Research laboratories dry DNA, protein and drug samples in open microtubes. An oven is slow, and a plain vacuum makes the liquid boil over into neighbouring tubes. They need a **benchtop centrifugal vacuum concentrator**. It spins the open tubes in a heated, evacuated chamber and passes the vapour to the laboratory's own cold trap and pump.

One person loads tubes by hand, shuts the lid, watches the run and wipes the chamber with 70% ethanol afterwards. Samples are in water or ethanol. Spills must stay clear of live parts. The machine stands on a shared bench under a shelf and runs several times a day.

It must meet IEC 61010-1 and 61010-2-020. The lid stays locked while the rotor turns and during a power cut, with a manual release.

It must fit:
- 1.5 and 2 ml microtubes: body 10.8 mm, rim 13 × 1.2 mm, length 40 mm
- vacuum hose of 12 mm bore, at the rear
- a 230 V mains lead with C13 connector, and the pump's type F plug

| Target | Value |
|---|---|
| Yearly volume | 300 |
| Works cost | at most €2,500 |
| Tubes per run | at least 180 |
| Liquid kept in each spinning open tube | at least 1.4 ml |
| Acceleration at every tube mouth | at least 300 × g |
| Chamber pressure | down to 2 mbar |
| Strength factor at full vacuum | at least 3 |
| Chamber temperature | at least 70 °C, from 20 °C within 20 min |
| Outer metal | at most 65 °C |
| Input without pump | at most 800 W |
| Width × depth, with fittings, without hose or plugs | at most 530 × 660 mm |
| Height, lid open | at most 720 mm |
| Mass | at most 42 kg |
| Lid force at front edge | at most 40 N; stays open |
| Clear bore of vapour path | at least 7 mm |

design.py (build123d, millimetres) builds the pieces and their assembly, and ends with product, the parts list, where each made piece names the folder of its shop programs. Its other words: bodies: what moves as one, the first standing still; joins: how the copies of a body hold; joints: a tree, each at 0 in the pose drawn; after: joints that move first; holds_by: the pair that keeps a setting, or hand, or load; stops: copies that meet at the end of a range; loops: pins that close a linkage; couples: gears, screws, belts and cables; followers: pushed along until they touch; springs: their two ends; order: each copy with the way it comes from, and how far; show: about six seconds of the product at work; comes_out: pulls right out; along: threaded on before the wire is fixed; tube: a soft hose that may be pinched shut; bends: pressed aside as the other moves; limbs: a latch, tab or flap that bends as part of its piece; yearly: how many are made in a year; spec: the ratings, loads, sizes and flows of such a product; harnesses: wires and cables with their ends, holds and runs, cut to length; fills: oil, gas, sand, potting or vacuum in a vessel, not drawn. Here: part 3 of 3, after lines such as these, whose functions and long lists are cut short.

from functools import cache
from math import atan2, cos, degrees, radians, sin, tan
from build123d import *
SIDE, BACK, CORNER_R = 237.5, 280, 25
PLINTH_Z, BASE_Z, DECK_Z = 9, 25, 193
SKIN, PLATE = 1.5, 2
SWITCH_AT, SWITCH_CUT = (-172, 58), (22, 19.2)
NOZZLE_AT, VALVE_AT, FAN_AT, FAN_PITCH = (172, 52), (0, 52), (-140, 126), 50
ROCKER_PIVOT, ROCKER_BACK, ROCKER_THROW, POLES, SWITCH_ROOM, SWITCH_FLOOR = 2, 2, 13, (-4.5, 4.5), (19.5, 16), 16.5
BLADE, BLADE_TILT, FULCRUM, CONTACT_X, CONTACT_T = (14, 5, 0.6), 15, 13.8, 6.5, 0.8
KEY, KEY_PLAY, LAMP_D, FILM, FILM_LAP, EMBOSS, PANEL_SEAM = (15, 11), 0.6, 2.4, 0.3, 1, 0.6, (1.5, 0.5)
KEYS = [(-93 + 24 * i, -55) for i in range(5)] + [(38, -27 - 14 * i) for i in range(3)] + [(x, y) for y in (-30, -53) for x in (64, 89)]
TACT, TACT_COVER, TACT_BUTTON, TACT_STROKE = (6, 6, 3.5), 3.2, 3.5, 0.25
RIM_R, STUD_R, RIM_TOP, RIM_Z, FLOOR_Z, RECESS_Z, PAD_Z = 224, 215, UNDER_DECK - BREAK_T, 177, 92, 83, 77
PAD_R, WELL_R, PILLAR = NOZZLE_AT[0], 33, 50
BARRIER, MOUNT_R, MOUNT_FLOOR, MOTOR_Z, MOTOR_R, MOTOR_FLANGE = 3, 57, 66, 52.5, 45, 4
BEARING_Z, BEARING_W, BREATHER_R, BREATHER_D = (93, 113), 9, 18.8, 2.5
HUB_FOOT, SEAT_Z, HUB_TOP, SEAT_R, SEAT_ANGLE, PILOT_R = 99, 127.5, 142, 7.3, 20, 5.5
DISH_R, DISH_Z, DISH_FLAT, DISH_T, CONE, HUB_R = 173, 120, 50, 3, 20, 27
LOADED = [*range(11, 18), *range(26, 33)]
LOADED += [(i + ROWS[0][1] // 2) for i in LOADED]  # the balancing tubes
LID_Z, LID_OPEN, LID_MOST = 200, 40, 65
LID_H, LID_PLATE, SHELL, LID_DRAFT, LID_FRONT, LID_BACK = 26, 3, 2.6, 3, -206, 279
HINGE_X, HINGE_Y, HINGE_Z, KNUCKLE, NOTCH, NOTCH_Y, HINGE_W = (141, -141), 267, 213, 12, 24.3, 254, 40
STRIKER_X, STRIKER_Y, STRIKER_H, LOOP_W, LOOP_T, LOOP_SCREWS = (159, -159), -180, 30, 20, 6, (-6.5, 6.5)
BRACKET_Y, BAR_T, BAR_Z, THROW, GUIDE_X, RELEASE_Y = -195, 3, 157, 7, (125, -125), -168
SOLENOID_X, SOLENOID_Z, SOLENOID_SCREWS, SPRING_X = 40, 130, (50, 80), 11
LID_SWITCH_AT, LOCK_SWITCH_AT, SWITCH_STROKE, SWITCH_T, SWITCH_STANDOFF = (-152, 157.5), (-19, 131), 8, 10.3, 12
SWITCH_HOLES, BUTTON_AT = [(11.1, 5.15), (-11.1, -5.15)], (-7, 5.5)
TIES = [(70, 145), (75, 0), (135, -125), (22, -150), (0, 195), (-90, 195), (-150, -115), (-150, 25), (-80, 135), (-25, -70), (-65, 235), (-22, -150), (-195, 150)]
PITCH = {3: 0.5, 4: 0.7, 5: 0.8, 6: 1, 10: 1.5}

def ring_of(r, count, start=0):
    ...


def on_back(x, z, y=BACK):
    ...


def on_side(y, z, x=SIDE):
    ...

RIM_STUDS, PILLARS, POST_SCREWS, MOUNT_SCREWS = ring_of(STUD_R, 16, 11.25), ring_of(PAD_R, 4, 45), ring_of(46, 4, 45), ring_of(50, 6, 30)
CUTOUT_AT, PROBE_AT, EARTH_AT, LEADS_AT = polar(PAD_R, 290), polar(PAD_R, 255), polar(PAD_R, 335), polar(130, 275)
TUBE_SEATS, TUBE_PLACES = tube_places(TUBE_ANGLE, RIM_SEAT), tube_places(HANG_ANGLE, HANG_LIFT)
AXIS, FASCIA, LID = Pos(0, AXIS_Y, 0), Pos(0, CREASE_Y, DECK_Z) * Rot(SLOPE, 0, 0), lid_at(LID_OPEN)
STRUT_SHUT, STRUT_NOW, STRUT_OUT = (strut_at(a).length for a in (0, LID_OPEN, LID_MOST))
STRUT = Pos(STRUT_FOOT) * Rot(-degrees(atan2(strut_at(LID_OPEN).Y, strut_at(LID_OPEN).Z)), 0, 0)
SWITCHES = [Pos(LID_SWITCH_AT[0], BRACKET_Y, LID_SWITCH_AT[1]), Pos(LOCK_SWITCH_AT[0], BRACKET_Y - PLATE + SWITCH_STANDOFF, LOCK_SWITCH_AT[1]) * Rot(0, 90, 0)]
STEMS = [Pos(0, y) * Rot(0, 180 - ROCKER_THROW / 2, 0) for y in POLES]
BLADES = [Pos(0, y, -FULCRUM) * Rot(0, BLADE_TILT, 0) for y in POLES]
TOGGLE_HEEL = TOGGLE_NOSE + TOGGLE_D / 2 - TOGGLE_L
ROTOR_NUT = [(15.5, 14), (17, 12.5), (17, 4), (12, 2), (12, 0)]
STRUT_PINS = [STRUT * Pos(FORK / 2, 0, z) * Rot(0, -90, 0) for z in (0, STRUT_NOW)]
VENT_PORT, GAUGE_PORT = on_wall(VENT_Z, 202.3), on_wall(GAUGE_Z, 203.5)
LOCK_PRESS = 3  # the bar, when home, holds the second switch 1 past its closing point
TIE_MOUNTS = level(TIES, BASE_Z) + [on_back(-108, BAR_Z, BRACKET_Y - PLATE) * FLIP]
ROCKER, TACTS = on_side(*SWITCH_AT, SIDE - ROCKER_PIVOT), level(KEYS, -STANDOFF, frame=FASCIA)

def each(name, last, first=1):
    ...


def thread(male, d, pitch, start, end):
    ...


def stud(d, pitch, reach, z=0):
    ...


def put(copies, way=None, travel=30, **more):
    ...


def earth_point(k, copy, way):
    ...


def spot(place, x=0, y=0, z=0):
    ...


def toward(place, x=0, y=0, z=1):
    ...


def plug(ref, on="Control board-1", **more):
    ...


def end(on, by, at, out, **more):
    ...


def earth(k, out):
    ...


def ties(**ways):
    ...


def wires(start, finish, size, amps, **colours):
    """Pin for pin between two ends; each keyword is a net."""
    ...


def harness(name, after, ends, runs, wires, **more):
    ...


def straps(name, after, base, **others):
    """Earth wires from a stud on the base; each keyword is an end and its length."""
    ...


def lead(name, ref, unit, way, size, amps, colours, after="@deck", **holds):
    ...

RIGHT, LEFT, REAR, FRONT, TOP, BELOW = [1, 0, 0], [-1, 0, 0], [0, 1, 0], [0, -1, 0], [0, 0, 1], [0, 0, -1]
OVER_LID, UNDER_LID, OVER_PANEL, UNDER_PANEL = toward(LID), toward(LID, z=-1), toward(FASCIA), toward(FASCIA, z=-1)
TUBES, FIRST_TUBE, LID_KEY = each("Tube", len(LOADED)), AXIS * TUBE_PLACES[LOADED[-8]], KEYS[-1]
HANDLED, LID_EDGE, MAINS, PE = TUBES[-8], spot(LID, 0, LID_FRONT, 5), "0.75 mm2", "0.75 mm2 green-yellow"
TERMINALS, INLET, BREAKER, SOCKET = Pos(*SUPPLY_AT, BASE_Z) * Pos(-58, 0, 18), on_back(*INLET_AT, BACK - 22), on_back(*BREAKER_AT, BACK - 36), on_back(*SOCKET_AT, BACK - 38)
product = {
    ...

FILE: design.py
    "joints": [
        {"name": "latch", "type": "slide", "on": "frame", "moves": "latch", "at": [0, STRIKER_Y, BAR_Z], "axis": RIGHT, "range": [0, THROW]},
        {"name": "lid", "type": "hinge", "on": "frame", "moves": "lid", "at": [0, HINGE_Y, HINGE_Z], "axis": LEFT, "range": [-LID_OPEN, LID_MOST - LID_OPEN], "after": {"latch": THROW}, "holds_by": ["Strut tube-1", "Strut rod-1"]},  # the solenoid frees it to open; on closing the strikers push the hooks aside themselves
        {"name": "strut swing", "type": "hinge", "on": "frame", "moves": "strut rod", "at": spot(STRUT), "axis": RIGHT, "range": [-3.9, 1.4]},
        {"name": "strut", "type": "slide", "on": "strut rod", "moves": "strut tube", "at": spot(STRUT, z=100), "axis": toward(STRUT), "range": [STRUT_SHUT - STRUT_NOW, STRUT_OUT - STRUT_NOW], "holds_by": ["Strut tube-1", "Strut rod-1"]},
        {"name": "lid button", "type": "slide", "on": "frame", "moves": "lid button", "at": spot(SWITCHES[0], *BUTTON_AT, 8), "axis": BELOW, "range": [0, SWITCH_STROKE]},
        {"name": "lock button", "type": "slide", "on": "frame", "moves": "lock button", "at": spot(SWITCHES[1], *BUTTON_AT, 8), "axis": LEFT, "range": [-LOCK_PRESS, SWITCH_STROKE - LOCK_PRESS]},
        {"name": "rocker", "type": "hinge", "on": "frame", "moves": "rocker", "at": spot(ROCKER), "axis": TOP, "range": [0, ROCKER_THROW], "holds_by": ["Rocker plunger-1", "Contact blade-1"]},
        *[{"name": f"toggle {k}", "type": "slide", "on": "rocker", "moves": f"toggle {k}", "at": spot(ROCKER * at, z=TOGGLE_HEEL), "axis": toward(ROCKER * at, z=-1), "range": [0, 1]} for k, at in enumerate(STEMS, 1)],
        *[{"name": f"blade {k}", "type": "hinge", "on": "frame", "moves": f"blade {k}", "at": spot(ROCKER * at), "axis": BELOW, "range": [0, 2 * BLADE_TILT]} for k, at in enumerate(BLADES, 1)],
        {"name": "key button", "type": "slide", "on": "frame", "moves": "key button", "at": spot(TACTS[-1], z=TACT_COVER), "axis": UNDER_PANEL, "range": [0, TACT_STROKE]},
        {"name": "motor", "type": "hinge", "on": "frame", "moves": "motor", "at": spot(AXIS, z=MOTOR_Z), "axis": TOP},
        {"name": "spindle", "type": "hinge", "on": "frame", "moves": "spindle", "at": spot(AXIS, z=BEARING_Z[1]), "axis": TOP},
        {"name": "nut", "type": "screw", "on": "spindle", "moves": "nut", "at": spot(AXIS, z=HUB_TOP), "axis": TOP, "pitch": PITCH[10], "range": [0, 3240], "comes_out": True},
        {"name": "rotor", "type": "slide", "on": "spindle", "moves": "rotor", "at": spot(AXIS, z=SEAT_Z), "axis": TOP, "range": [0, 28], "comes_out": True, "holds_by": "hand", "after": {"nut": 3240, "lid": LID_MOST - LID_OPEN}},
        {"name": "tube", "type": "slide", "on": "rotor", "moves": "tube", "at": spot(FIRST_TUBE), "axis": toward(FIRST_TUBE), "range": [0, 150], "comes_out": True, "holds_by": "hand", "after": {"lid": LID_MOST - LID_OPEN}},
    ],
    "stops": [
        {"joint": "latch", "at": 0, "between": ["Latch bar-1", "Guide pin-1"]},
        {"joint": "latch", "at": THROW, "between": ["Latch bar-1", "Guide pin-1"]},
        {"joint": "rotor", "at": 0, "between": ["Rotor hub-1", "Spindle-1"]},
        {"joint": "tube", "at": 0, "between": [HANDLED, "Rotor dish-1"]},
        {"joint": "lid", "at": -LID_OPEN, "between": ["Lid seal-1", "Deck-1"]},
        {"joint": "lid", "at": LID_MOST - LID_OPEN, "between": ["Strut tube-1", "Strut rod-1"]},
        *[{"joint": "rocker", "at": at, "between": ["Rocker-1", "Mains switch-1"]} for at in (0, ROCKER_THROW)],
        *[{"joint": f"blade {k}", "at": at, "between": [f"Contact blade-{k}", "Mains switch-1"]} for k in (1, 2) for at in (0, 2 * BLADE_TILT)],
    ],
    "loops": [{"between": ["strut tube", "lid"], "at": spot(STRUT, z=STRUT_NOW), "axis": RIGHT}],
    "couples": [{"follows": "spindle", "drive": "motor", "ratio": 1, "between": ["Magnet-1", "Magnet-7"]}],  # a magnetic coupling through the barrier, without contact; it slips at about 1 N m
    "followers": [{"joint": "lid button", "between": ["Lid switch button-1", "Striker-2"], "toward": -1}, {"joint": "lock button", "between": ["Lid switch button-2", "Latch bar-1"], "toward": -1},
                  *[{"joint": f"toggle {k}", "between": [f"Rocker plunger-{k}", f"Contact blade-{k}"], "toward": -1} for k in (1, 2)],
                  *[{"joint": f"blade {k}", "between": [f"Contact blade-{k}", f"Rocker plunger-{k}"], "toward": 1} for k in (1, 2)],  # as in switching on; in switching off the plunger tips it back likewise
                  {"joint": "key button", "between": ["Tact button-12", "key"], "toward": -1}],
    "limbs": [{"name": "key", "of": "Keypad-1", "box": [[LID_KEY[0] - 10, LID_KEY[1] - 12, -2], [LID_KEY[0] + 14, LID_KEY[1] + 7, 4]],
               "at": spot(FASCIA, LID_KEY[0] - 10, LID_KEY[1], -PLATE - 0.5), "axis": toward(FASCIA, 0, 1, 0), "range": [0, 2.5]}],  # each of the twelve plungers sinks 0.45 straight, with the film's key over it
    "harnesses": [
        harness("Inlet", "@rear", {"inlet": end("Mains inlet-1", "spade 4.8", spot(INLET, y=6), FRONT, row=RIGHT, pitch=14), "breaker": end("Breaker-1", "ferrule", spot(BREAKER, y=12), FRONT, row=LEFT, pitch=9)},
                [["inlet", 80, "breaker"]], wires("inlet", "breaker", MAINS, 6, L_IN="brown", N_IN="blue")),
        straps("Inlet earth", "@rear", earth(1, RIGHT), inlet=(end("Mains inlet-1", "spade 4.8", spot(INLET, y=-8), FRONT), 75)),
        straps("Rear earth", "@rear", earth(2, REAR), socket=(end("Pump socket-1", "ferrule", spot(SOCKET, 12, -12), FRONT), 60), panel=(earth(8, FRONT), 60)),
        straps("Front earth", "@rear", earth(3, FRONT), supply=(end("Power supply-1", "ferrule", spot(TERMINALS, y=15), TOP), 95), cover=(earth(10, TOP), 130)),
        straps("Right earth", "@deck", earth(4, FRONT), wall=(earth(6, LEFT), 110), chamber=(end("Earth screw-1", "ring M4", spot(AXIS, *EARTH_AT, PAD_Z), RIGHT, row=BELOW, after="Earth screw-1"), 85)),
        straps("Left earth", "@deck", earth(5, REAR), wall=(earth(7, RIGHT), 110), deck=(earth(9, REAR), 190)),
        lead("Supply mains", "J2", end("Power supply-1", "ferrule", spot(TERMINALS, y=-12), TOP, row=REAR, pitch=9.5), [85], MAINS, 0.6, {"L": "brown", "N": "blue"}, "@rear"),
        lead("Supply 24 V", "J5", end("Power supply-1", "ferrule", spot(TERMINALS, y=-38), TOP, row=REAR, pitch=9.5), [150, [-5, -258, 85]], MAINS, 4, {"+24V": "red", "GND": "black"}, "@rear"),
        harness("Mains", "@rear",
                {"breaker": end("Breaker-1", "ferrule", spot(BREAKER, y=-12), FRONT, row=LEFT, pitch=9), "socket": end("Pump socket-1", "ferrule", spot(SOCKET), FRONT, row=RIGHT, pitch=19),
                 "switch": end("Mains switch-1", "spade 4.8", (SIDE - 20, *SWITCH_AT), LEFT, pins={str(k): [SIDE - 20, SWITCH_AT[0] + y, SWITCH_AT[1] + z] for k, (y, z) in enumerate(ring_of(7, 4, -45), 1)}),
                 "in": plug("J1", keyed="J1 and J2 are in parallel, and may be swapped"), "pump": plug("J4")},
                [["breaker", 105, "t1", 150, "t2", 75, "fork", 100, "t3", 130, "switch"], ["t1", 100, "t5", 95, "t6", 100, "socket"], ["fork", 100, "t4", 75, "in"], ["t4", 120, "pump"]],
                [*wires("breaker", "switch", MAINS, 6, L_BREAKER="brown", N_BREAKER="blue"), ["L", "switch.3", "in.1", f"{MAINS} brown", 6], ["N", "switch.4", "in.2", f"{MAINS} blue", 6],
                 ["L_PUMP", "pump.1", "socket.1", f"{MAINS} brown", 3], ["N", "pump.4", "socket.2", f"{MAINS} blue", 3]],
                holds={**ties(t1=REAR, t2=REAR, t3=RIGHT, t4=REAR, t5=LEFT, t6=LEFT), "fork": {"at": [65, -70, BASE_Z + 10], "along": FRONT}}),
        harness("Heater", "Thermal cut-out-1",
                {"cut-out": end("Thermal cut-out-1", "spade 4.8", spot(AXIS, *CUTOUT_AT, PAD_Z - 12), BELOW, row=RIGHT, pitch=10), "heater": end("Heater-1", "lead", spot(AXIS, *LEADS_AT, RECESS_Z - 9.5), BELOW), "plug": plug("J3", after="@deck")},
                [["plug", 90, "fork", 65, "cut-out"], ["fork", 65, "heater"]],
                [["L_HEAT", "plug.1", "cut-out.1", f"{MAINS} silicone brown", 1.8], ["L_MAT", "cut-out.2", "heater.1", f"{MAINS} silicone brown", 1.8], ["N", "plug.3", "heater.2", f"{MAINS} silicone blue", 1.8]],
                holds={"fork": {"at": [8, -135, BASE_Z + 25], "along": REAR}}),
        lead("Motor", "J6", end("Motor-1", "JST XH 5", spot(AXIS, 0, -34, MOTOR_Z - 16), FRONT, row=RIGHT, after="@deck"), [135, "t10", 85], "AWG22", 2.4, {"MOTOR_24V": "red", "GND": "black", "PWM": "white", "TACH": "yellow", "ALARM": "orange"}, "@rear", t10=REAR),
        lead("Lock", "J7", end("Solenoid-1", "lead", (SOLENOID_X + 10, STRIKER_Y, SOLENOID_Z - 13), BELOW), [75, "t12", 135], "AWG24", 1.5, {"+24V": "red", "LOCK_LO": "black"}, t12=RIGHT),
        lead("Probe", "J8", end("Temperature probe-1", "lead", spot(AXIS, *PROBE_AT, PAD_Z - 8), BELOW), [90], "AWG26 PTFE", 0.001, {"TEMP": "white", "NC": None, "GND": "black"}),
        lead("Lid switch", "J11", end("Lid switch-1", "lead", spot(SWITCHES[0], 14, 6, -10), RIGHT), [135], "AWG24", 0.01, {"+24V": "red", "SHUT": "white"}),
        lead("Lock switch", "J14", end("Lid switch-2", "lead", spot(SWITCHES[1], 14, 6, -10), BELOW), [125], "AWG24", 0.01, {"SHUT": "white", "LOCKED": "violet"}),
        lead("Panel", "J12", plug("J1", "Display board-1"), [140, "t14", 35], "AWG26", 0.2, {"+5V": "red", "GND": "black", "SDA": "white", "SCL": "yellow"}, t14=RIGHT),
        harness("Fan and vent", "@rear",
                {"plug": plug("J10"), "fan": end("Fan-1", "lead", (FAN_AT[0] + 30, BACK - 10, FAN_AT[1] - 18), RIGHT), "valve": end("Vent valve-1", "lead", spot(on_back(*VALVE_AT), z=-PLATE - 50), FRONT),
                 "sense": plug("J9"), "gauge": end("Pressure sensor-1", "JST PH 3", spot(GAUGE_PORT, z=-28), toward(GAUGE_PORT, z=-1), row=toward(GAUGE_PORT, 0, 1, 0), after="@deck")},
                [["plug", 80, "t7", 145, "t8", 145, "t9", 110, "t11", 115, "fan"], ["t9", 135, "valve"], ["sense", 85, "t7"], ["t8", 140, "t13", 190, "gauge"]],
                [*wires("plug", "fan", "AWG24", 0.1, **{"+24V": "red", "FAN_LO": "black"}), ["+24V", "plug.3", "valve.1", "AWG24 red", 0.13], ["VENT_LO", "plug.4", "valve.2", "AWG24 grey", 0.13],
                 *wires("sense", "gauge", "AWG26", 0.01, **{"+5V": "red", "VAC": "yellow", "GND": "black"})], holds=ties(t7=REAR, t8=REAR, t9=REAR, t11=REAR, t13=REAR)),
        harness("Vent hose", "@deck", {"chamber": end("Vent elbow-1", "fitting", spot(VENT_PORT, -20, 0, -12), BELOW), "valve": end("Vent valve-1", "fitting", spot(on_back(*VALVE_AT), 24, 0, -PLATE - 20), LEFT)},
                [["chamber", 180, "valve"]], [], cables=[{"kind": "PTFE hose 6x4", "d": 6, "from": "chamber", "to": "valve"}]),
    ],
    "fills": [{"in": "Chamber-1", "of": "vacuum", "litres": 12}],
    "spec": {
        "volts": 230, "watts": 700, "rpm": 2000, "rcf": 700, "range_c": [4, 80], "grams": 37000, "size": [2 * SIDE, None, None], "hot": {"Heater-1": 100},  # rated input and most mass; as drawn 500 W and 32 kg
        "mates": [["Rotor dish-1", "tube 1.5 hole"]], "meets": ["water", "ethanol"],
        "wetted": [HANDLED, "Chamber-1", "Rotor dish-1", "Rotor hub-1", "Spindle-1", "Window-1", "Lid seal-1", "Barrier-1", "Vacuum hose-1", "Vacuum nozzle-1",
                   "Thermal break-1", "Bearing post-1", "Bearing outer ring-2", "Magnet carrier-1", "Magnet-1"],  # all but the tube meet vapour only
        "flows": [{"of": "air", "bar": -1, "in": spot(AXIS, PAD_R, 0, FLOOR_Z - 2), "out": spot(on_back(*NOZZLE_AT), z=28), "bore": 8}],
        "work": [{"drive": "motor", "by": "motor", "out": "spindle", "travel": 360, "newtons": 120, "rated": 200}],
        "loads": [{"in": "Chamber-1", "bar": -1}, {"joint": "spindle", "newton_metres": 0.2}],
        "acts": [
            {"act": "switch on", "joint": "rocker", "from": 0, "to": ROCKER_THROW, "grip": "Rocker-1", "at": spot(on_side(*SWITCH_AT), 6.5, 0, 3.3), "hold": "Base-1",
             "by": [*each("Rocker spring", 2), *[[f"Rocker plunger-{k}", f"Contact blade-{k}"] for k in (1, 2)]], "curve": [[0, 0], [0.2, 4.8], [4.2, 4.3], [6.5, 1], [8.8, -2.1], [12.8, -2.7], [13, 4]], "source": "worked"},
            {"act": "key press", "joint": "key", "from": 0, "to": 2.5, "grip": "Keypad-1", "at": spot(FASCIA, *LID_KEY, FILM + EMBOSS), "hold": "Base-1", "by": ["Snap dome-12", "the embossed film"], "curve": [[0, 0], [1.1, 0.6], [2.1, 3.3], [2.4, 2.1], [2.5, 4.3]], "source": "worked"},
            {"act": "door", "joint": "lid", "from": -LID_OPEN, "to": LID_MOST - LID_OPEN, "grip": "Lid shell-1", "at": LID_EDGE, "hold": "Base-1", "by": ["Strut tube-1", "the gas spring's friction brake"], "curve": [[-40, 12], [-20, 8], [0, 4], [25, -4]], "source": "worked"},
            {"act": "lift", "joint": "rotor", "from": 0, "to": 28, "grip": "Rotor hub-1", "at": spot(AXIS, HUB_R, 0, 128), "hold": "Base-1", "by": [["Rotor hub-1", "Spindle-1"]], "curve": [[0, 8.5], [28, 8]], "source": "worked"},
            {"act": "rotor fix", "joint": "nut", "from": 3240, "to": 0, "grip": "Rotor nut-1", "at": spot(AXIS, ROTOR_NUT[1][0], 0, HUB_TOP + 8), "hold": "Rotor dish-1", "by": [["Rotor nut-1", "Rotor hub-1"]], "curve": [[3240, 10], [20, 20], [0, 2000]], "source": "worked"},
            {"act": "tube from hole", "joint": "tube", "from": 0, "to": 42, "grip": HANDLED, "at": spot(FIRST_TUBE, z=0.6), "hold": "Rotor dish-1", "by": [[HANDLED, "Rotor dish-1"]], "curve": [[0, 0.03], [42, 0.02]], "source": "worked"},
            {"act": "lid latch", "joint": "lid", "from": 3 - LID_OPEN, "to": -LID_OPEN, "grip": "Lid shell-1", "at": spot(LID, 0, LID_FRONT + 15, LID_H), "hold": "Base-1",
             "by": ["Latch spring-1", "Strut tube-1", ["Lid seal-1", "Deck-1"]], "curve": [[-37, 4], [-38.5, 8], [-39.8, 18], [-39.9, 14], [-40, 28]], "source": "worked"},
            {"act": "hose on barb", "mate": "vacuum hose 12", "grip": "Vacuum nozzle-1", "at": spot(on_back(*NOZZLE_AT), z=31), "hold": "Base-1", "by": ["the hose's stretch over three barbs"], "curve": [[0, 0], [6, 30], [18, 60], [26, 70]], "source": "worked"},
        ],
    },
    "bends": [["Lid seal-1", "Deck-1"], ["Snap dome-12", "Tact button-12"]],
    "springs": [{"copy": "Latch spring-1", "from": ["latch", [SPRING_X, STRIKER_Y, SOLENOID_Z]], "to": ["frame", [SOLENOID_X, STRIKER_Y, SOLENOID_Z]]},
                *[{"copy": f"Rocker spring-{k}", "from": ["rocker", spot(ROCKER * at, z=ROCKER_BACK)], "to": [f"toggle {k}", spot(ROCKER * at, z=TOGGLE_HEEL)]} for k, at in enumerate(STEMS, 1)]],
    "order": [
        put("Base-1"), put("Plinth-1", FRONT, 600), put("Strut pad-1", BELOW),
        put(each("Foot nut", 4) + each("Hatch nut", 4), TOP), put(each("Board standoff", 6) + each("Earth stud", 5), BELOW), put("Cover nut-1", LEFT), put("Cover nut-2", RIGHT),
        put(each("Foot", 4), BELOW), put(each("Earth nut", 5) + each("Tie mount", len(TIES)), TOP), put(each("Earth nut", 15, 11), TOP),  # each earth point's second nut goes on after its ring
        put(["Control board-1", "Power supply-1", "Strut duct-1"], TOP), put(each("Board screw", 6), TOP), put(each("Supply screw", 2), BELOW),
        {"group": "rear", "steps": [
            put("Rear panel-1"), put(each("Sill nut", 3), TOP), put(each("Hinge nut", 4), FRONT), put(each("Fan stud", 4), REAR), *earth_point(8, "Earth stud-8", BELOW),
            put(["Mains inlet-1", "Breaker-1", "Pump socket-1", "Vacuum nozzle-1"], REAR, 50), put(["Fan-1", "Vent valve-1", "Nozzle nut-1"], FRONT, 50), put(each("Fan nut", 4), FRONT), put("Valve nut-1", REAR)]},
        put("@rear", TOP), put(each("Sill screw", 3), BELOW),
        {"group": "spindle", "steps": [put("Spindle-1"), put(["Bearing inner ring-1", "Bearing outer ring-1"], BELOW), put(["Bearing inner ring-2", "Bearing outer ring-2"], TOP, 50)]},
        {"group": "inner magnets", "steps": [put("Magnet carrier-1"), put(each("Magnet", 6), BELOW)]},
        {"group": "outer magnets", "steps": [put("Drive carrier-1"), put(each("Magnet", 12, 7), TOP)]},
        {"group": "post", "steps": [put("Bearing post-1"), put("@spindle", TOP, 60), put("Circlip-1", TOP, 40), put("@inner magnets", BELOW), put("Spindle clip-1", BELOW), put("Set screw-1", RIGHT, 60), put("Post O-ring-1", BELOW)]},
        {"group": "motor", "steps": [
            put("Motor mount-1"), put(["Drive bearing inner ring-1", "Drive bearing outer ring-1"], BELOW), put("@outer magnets", TOP), put("Drive clip-1", BELOW), put(["Motor-1", "Motor shaft-1"], BELOW), put(each("Motor screw", 4), BELOW)]},
        {"group": "bar", "steps": [put(["Solenoid-1", "Plunger-1"]), put("Latch spring-1", LEFT, 50), put("Latch bar-1", TOP), put("Plunger pin-1", REAR)]},
        {"group": "latch", "steps": [
            put("Latch bracket-1"), put(each("Switch standoff", 2), FRONT), put(each("Guide pin", 2), REAR), put(each("Guide screw", 2), FRONT), *[put([f"Lid switch-{k}", f"Lid switch button-{k}"], REAR) for k in (1, 2)], put(each("Switch screw", 4), REAR),
            put([*each("Switch nut", 2), f"Tie mount-{len(TIE_MOUNTS)}"], FRONT), put("@bar", REAR), put(each("Solenoid screw", 2), FRONT), put(each("Guide clip", 2), RIGHT, 10),
            put(each("Drip cup", 2), REAR), put(each("Cup screw", 4), FRONT), put(each("Drain hose", 2), BELOW)]},
        {"group": "chamber", "steps": [
            put("Chamber-1"), put("@post", TOP, 130), put(each("Post screw", 4), TOP, 120), put("Barrier O-ring-1", BELOW), put("Barrier-1", BELOW), put("@motor", BELOW), put(each("Mount screw", 6), BELOW, 60),
            put("Heater-1", BELOW, 70), put("Heater insulation-1", BELOW, 70), put("Heater plate-1", BELOW, 70), put(each("Pillar", 4), BELOW),
            put(["Thermal cut-out-1", "Temperature probe-1", "Vacuum elbow-1", "Earth screw-1"], BELOW), put(["Vent elbow-1", "Pressure sensor-1"], toward(VENT_PORT, z=-1)),
            put("Rim O-ring-1", TOP), put("Thermal break-1", TOP), put("Rim O-ring-2", TOP)]},
        {"group": "display", "steps": [put("Display board-1"), put([copy for name in ("Tact switch", "Snap dome", "Tact button") for copy in each(name, len(KEYS))], OVER_PANEL), put("Display-1", OVER_PANEL)]},
        {"group": "deck", "steps": [
            put("Deck-1"), put(each("Deck stud", 10) + each("Cover stop", 3) + each("Rim stud", len(RIM_STUDS)), BELOW), *earth_point(9, "Earth weld stud-1", BELOW), put(each("Panel standoff", 7), OVER_PANEL),
            put("Overlay-1", OVER_PANEL), put("Strut collar-1", TOP), put("Keypad-1", UNDER_PANEL), put("@display", UNDER_PANEL), put(each("Panel screw", 7), UNDER_PANEL),
            put("@chamber", BELOW, 60), put(each("Rim nut", len(RIM_STUDS)), BELOW, 10), put("@latch", BELOW, 80), put(each("Deck nut", 4), path=[[0, 0, -14], [0, 18, 0], [0, 0, -160]])]},
        put("@deck", TOP, 200), *[put(each("Deck nut", k + 1, k), path=[[0, 0, -14], [x, 0, 0]]) for k, x in ((5, -150), (7, 150))],
        put("Vacuum hose-1", in_place="threaded"), put(each("Hose clamp", 2), in_place="opened"),  # the hose is bent onto its barbs with the clamps already on it, and their ears are pinched
        {"group": "strut", "steps": [put("Strut lug-1"), put(["Strut rod-1", "Strut tube-1"], toward(STRUT)), put("Strut pin-1", RIGHT), put("Strut clip-1", toward(STRUT_PINS[0], -1, 0, 0), 8)]},
        put("@strut", TOP, 200), put(each("Lug screw", 2), BELOW),  # the strut drops into its duct with the lug on, and comes out the same way
        {"group": "right wall", "steps": [put("Right wall-1"), put(each("Wall nut", 3), TOP), put(each("Rear nut", 3), FRONT), put(["Mains switch-1", "Rocker-1", *each("Rocker spring", 2), *each("Rocker plunger", 2), *each("Contact blade", 2)], RIGHT), *earth_point(6, "Earth stud-6", BELOW)]},
        {"group": "left wall", "steps": [put("Left wall-1"), put(each("Wall nut", 6, 4), TOP), put(each("Rear nut", 6, 4), FRONT), *earth_point(7, "Earth stud-7", BELOW)]},
        put("@right wall", RIGHT, 45), put("@left wall", LEFT, 45), put(each("Wall screw", 6), BELOW), put(each("Rear screw", 6), REAR), put(each("Deck nut", 10, 9), path=[[0, 0, -60], [0, -120, 0]]),
        put(each("Pillar screw", 4), BELOW), put("Hatch-1", BELOW), put(each("Hatch screw", 4), BELOW),  # the walls set the deck's height, and the base then gives to the pillars
        {"group": "cover", "steps": [put("Front cover-1"), *earth_point(10, "Earth weld stud-2", REAR)]},
        put("@cover", toward(FASCIA, 0, -1, 0), 80), put("Cover screw-1", RIGHT), put("Cover screw-2", LEFT),
        {"group": "rotor", "steps": [put("Rotor hub-1"), put("Rotor dish-1", TOP), put(each("Dish screw", 4), TOP), *[put(copy, toward(TUBE_PLACES[i]), 60) for copy, i in zip(TUBES, LOADED)]]},  # the user loads the tubes
        put("@rotor", TOP, 100), put("Rotor nut-1", TOP),
        {"group": "shell", "steps": [put("Lid shell-1"), put(each("Lid boss", 4), UNDER_LID), put(each("Lid insert", 4), UNDER_LID)]},
        {"group": "lid frame", "steps": [put("Lid frame-1"), put("Window cushion-1", UNDER_LID)]},
        {"group": "lid", "steps": [
            put("Lid plate-1"), put("Window bed-1", OVER_LID), put("Lid seal-1", UNDER_LID), put("Window-1", OVER_LID), put("@lid frame", OVER_LID), put(each("Lid screw", 10, 5), UNDER_LID),  # the seal is folded through the plate
            put([*each("Striker", 2), "Strut lug-2"], UNDER_LID), put(each("Striker screw", 6), OVER_LID), put(each("Hinge spacer", 4), OVER_LID), put(each("Hinge leaf", 2), toward(LID, 0, 1, 0)),
            put(each("Hinge pin", 2), LEFT, 44), put(each("Hinge clip", 2), OVER_LID, 15), put("@shell", OVER_LID), put(each("Lid screw", 4), UNDER_LID)]},
        put("@lid", TOP, 60), put(each("Hinge screw", 4), REAR), put("Strut pin-2", RIGHT), put("Strut clip-2", toward(STRUT_PINS[1], -1, 0, 0), 8),  # the gas spring is pinned at full length, with the lid fully open
    ],
    "show": [{"move": {"lid": LID_MOST - LID_OPEN, "latch": THROW}, "seconds": 0.8}, {"move": {"lid": -LID_OPEN}, "seconds": 1.4}, {"move": {"latch": 0}, "seconds": 0.2}, {"light": True, "seconds": 0.3},
             {"move": {"motor": 1440}, "seconds": 2.5, "steady": True}, {"move": {"latch": THROW}, "seconds": 0.2}, {"move": {"lid": 0}, "seconds": 1}],
}
product["pieces"]["Spindle"]["threads"] = stud(10, PITCH[10], 12, HUB_TOP + 1)
product["pieces"]["Rotor nut"]["threads"] = [thread(False, 10, PITCH[10], [0, 0, 0], [0, 0, ROTOR_NUT[0][1]])]
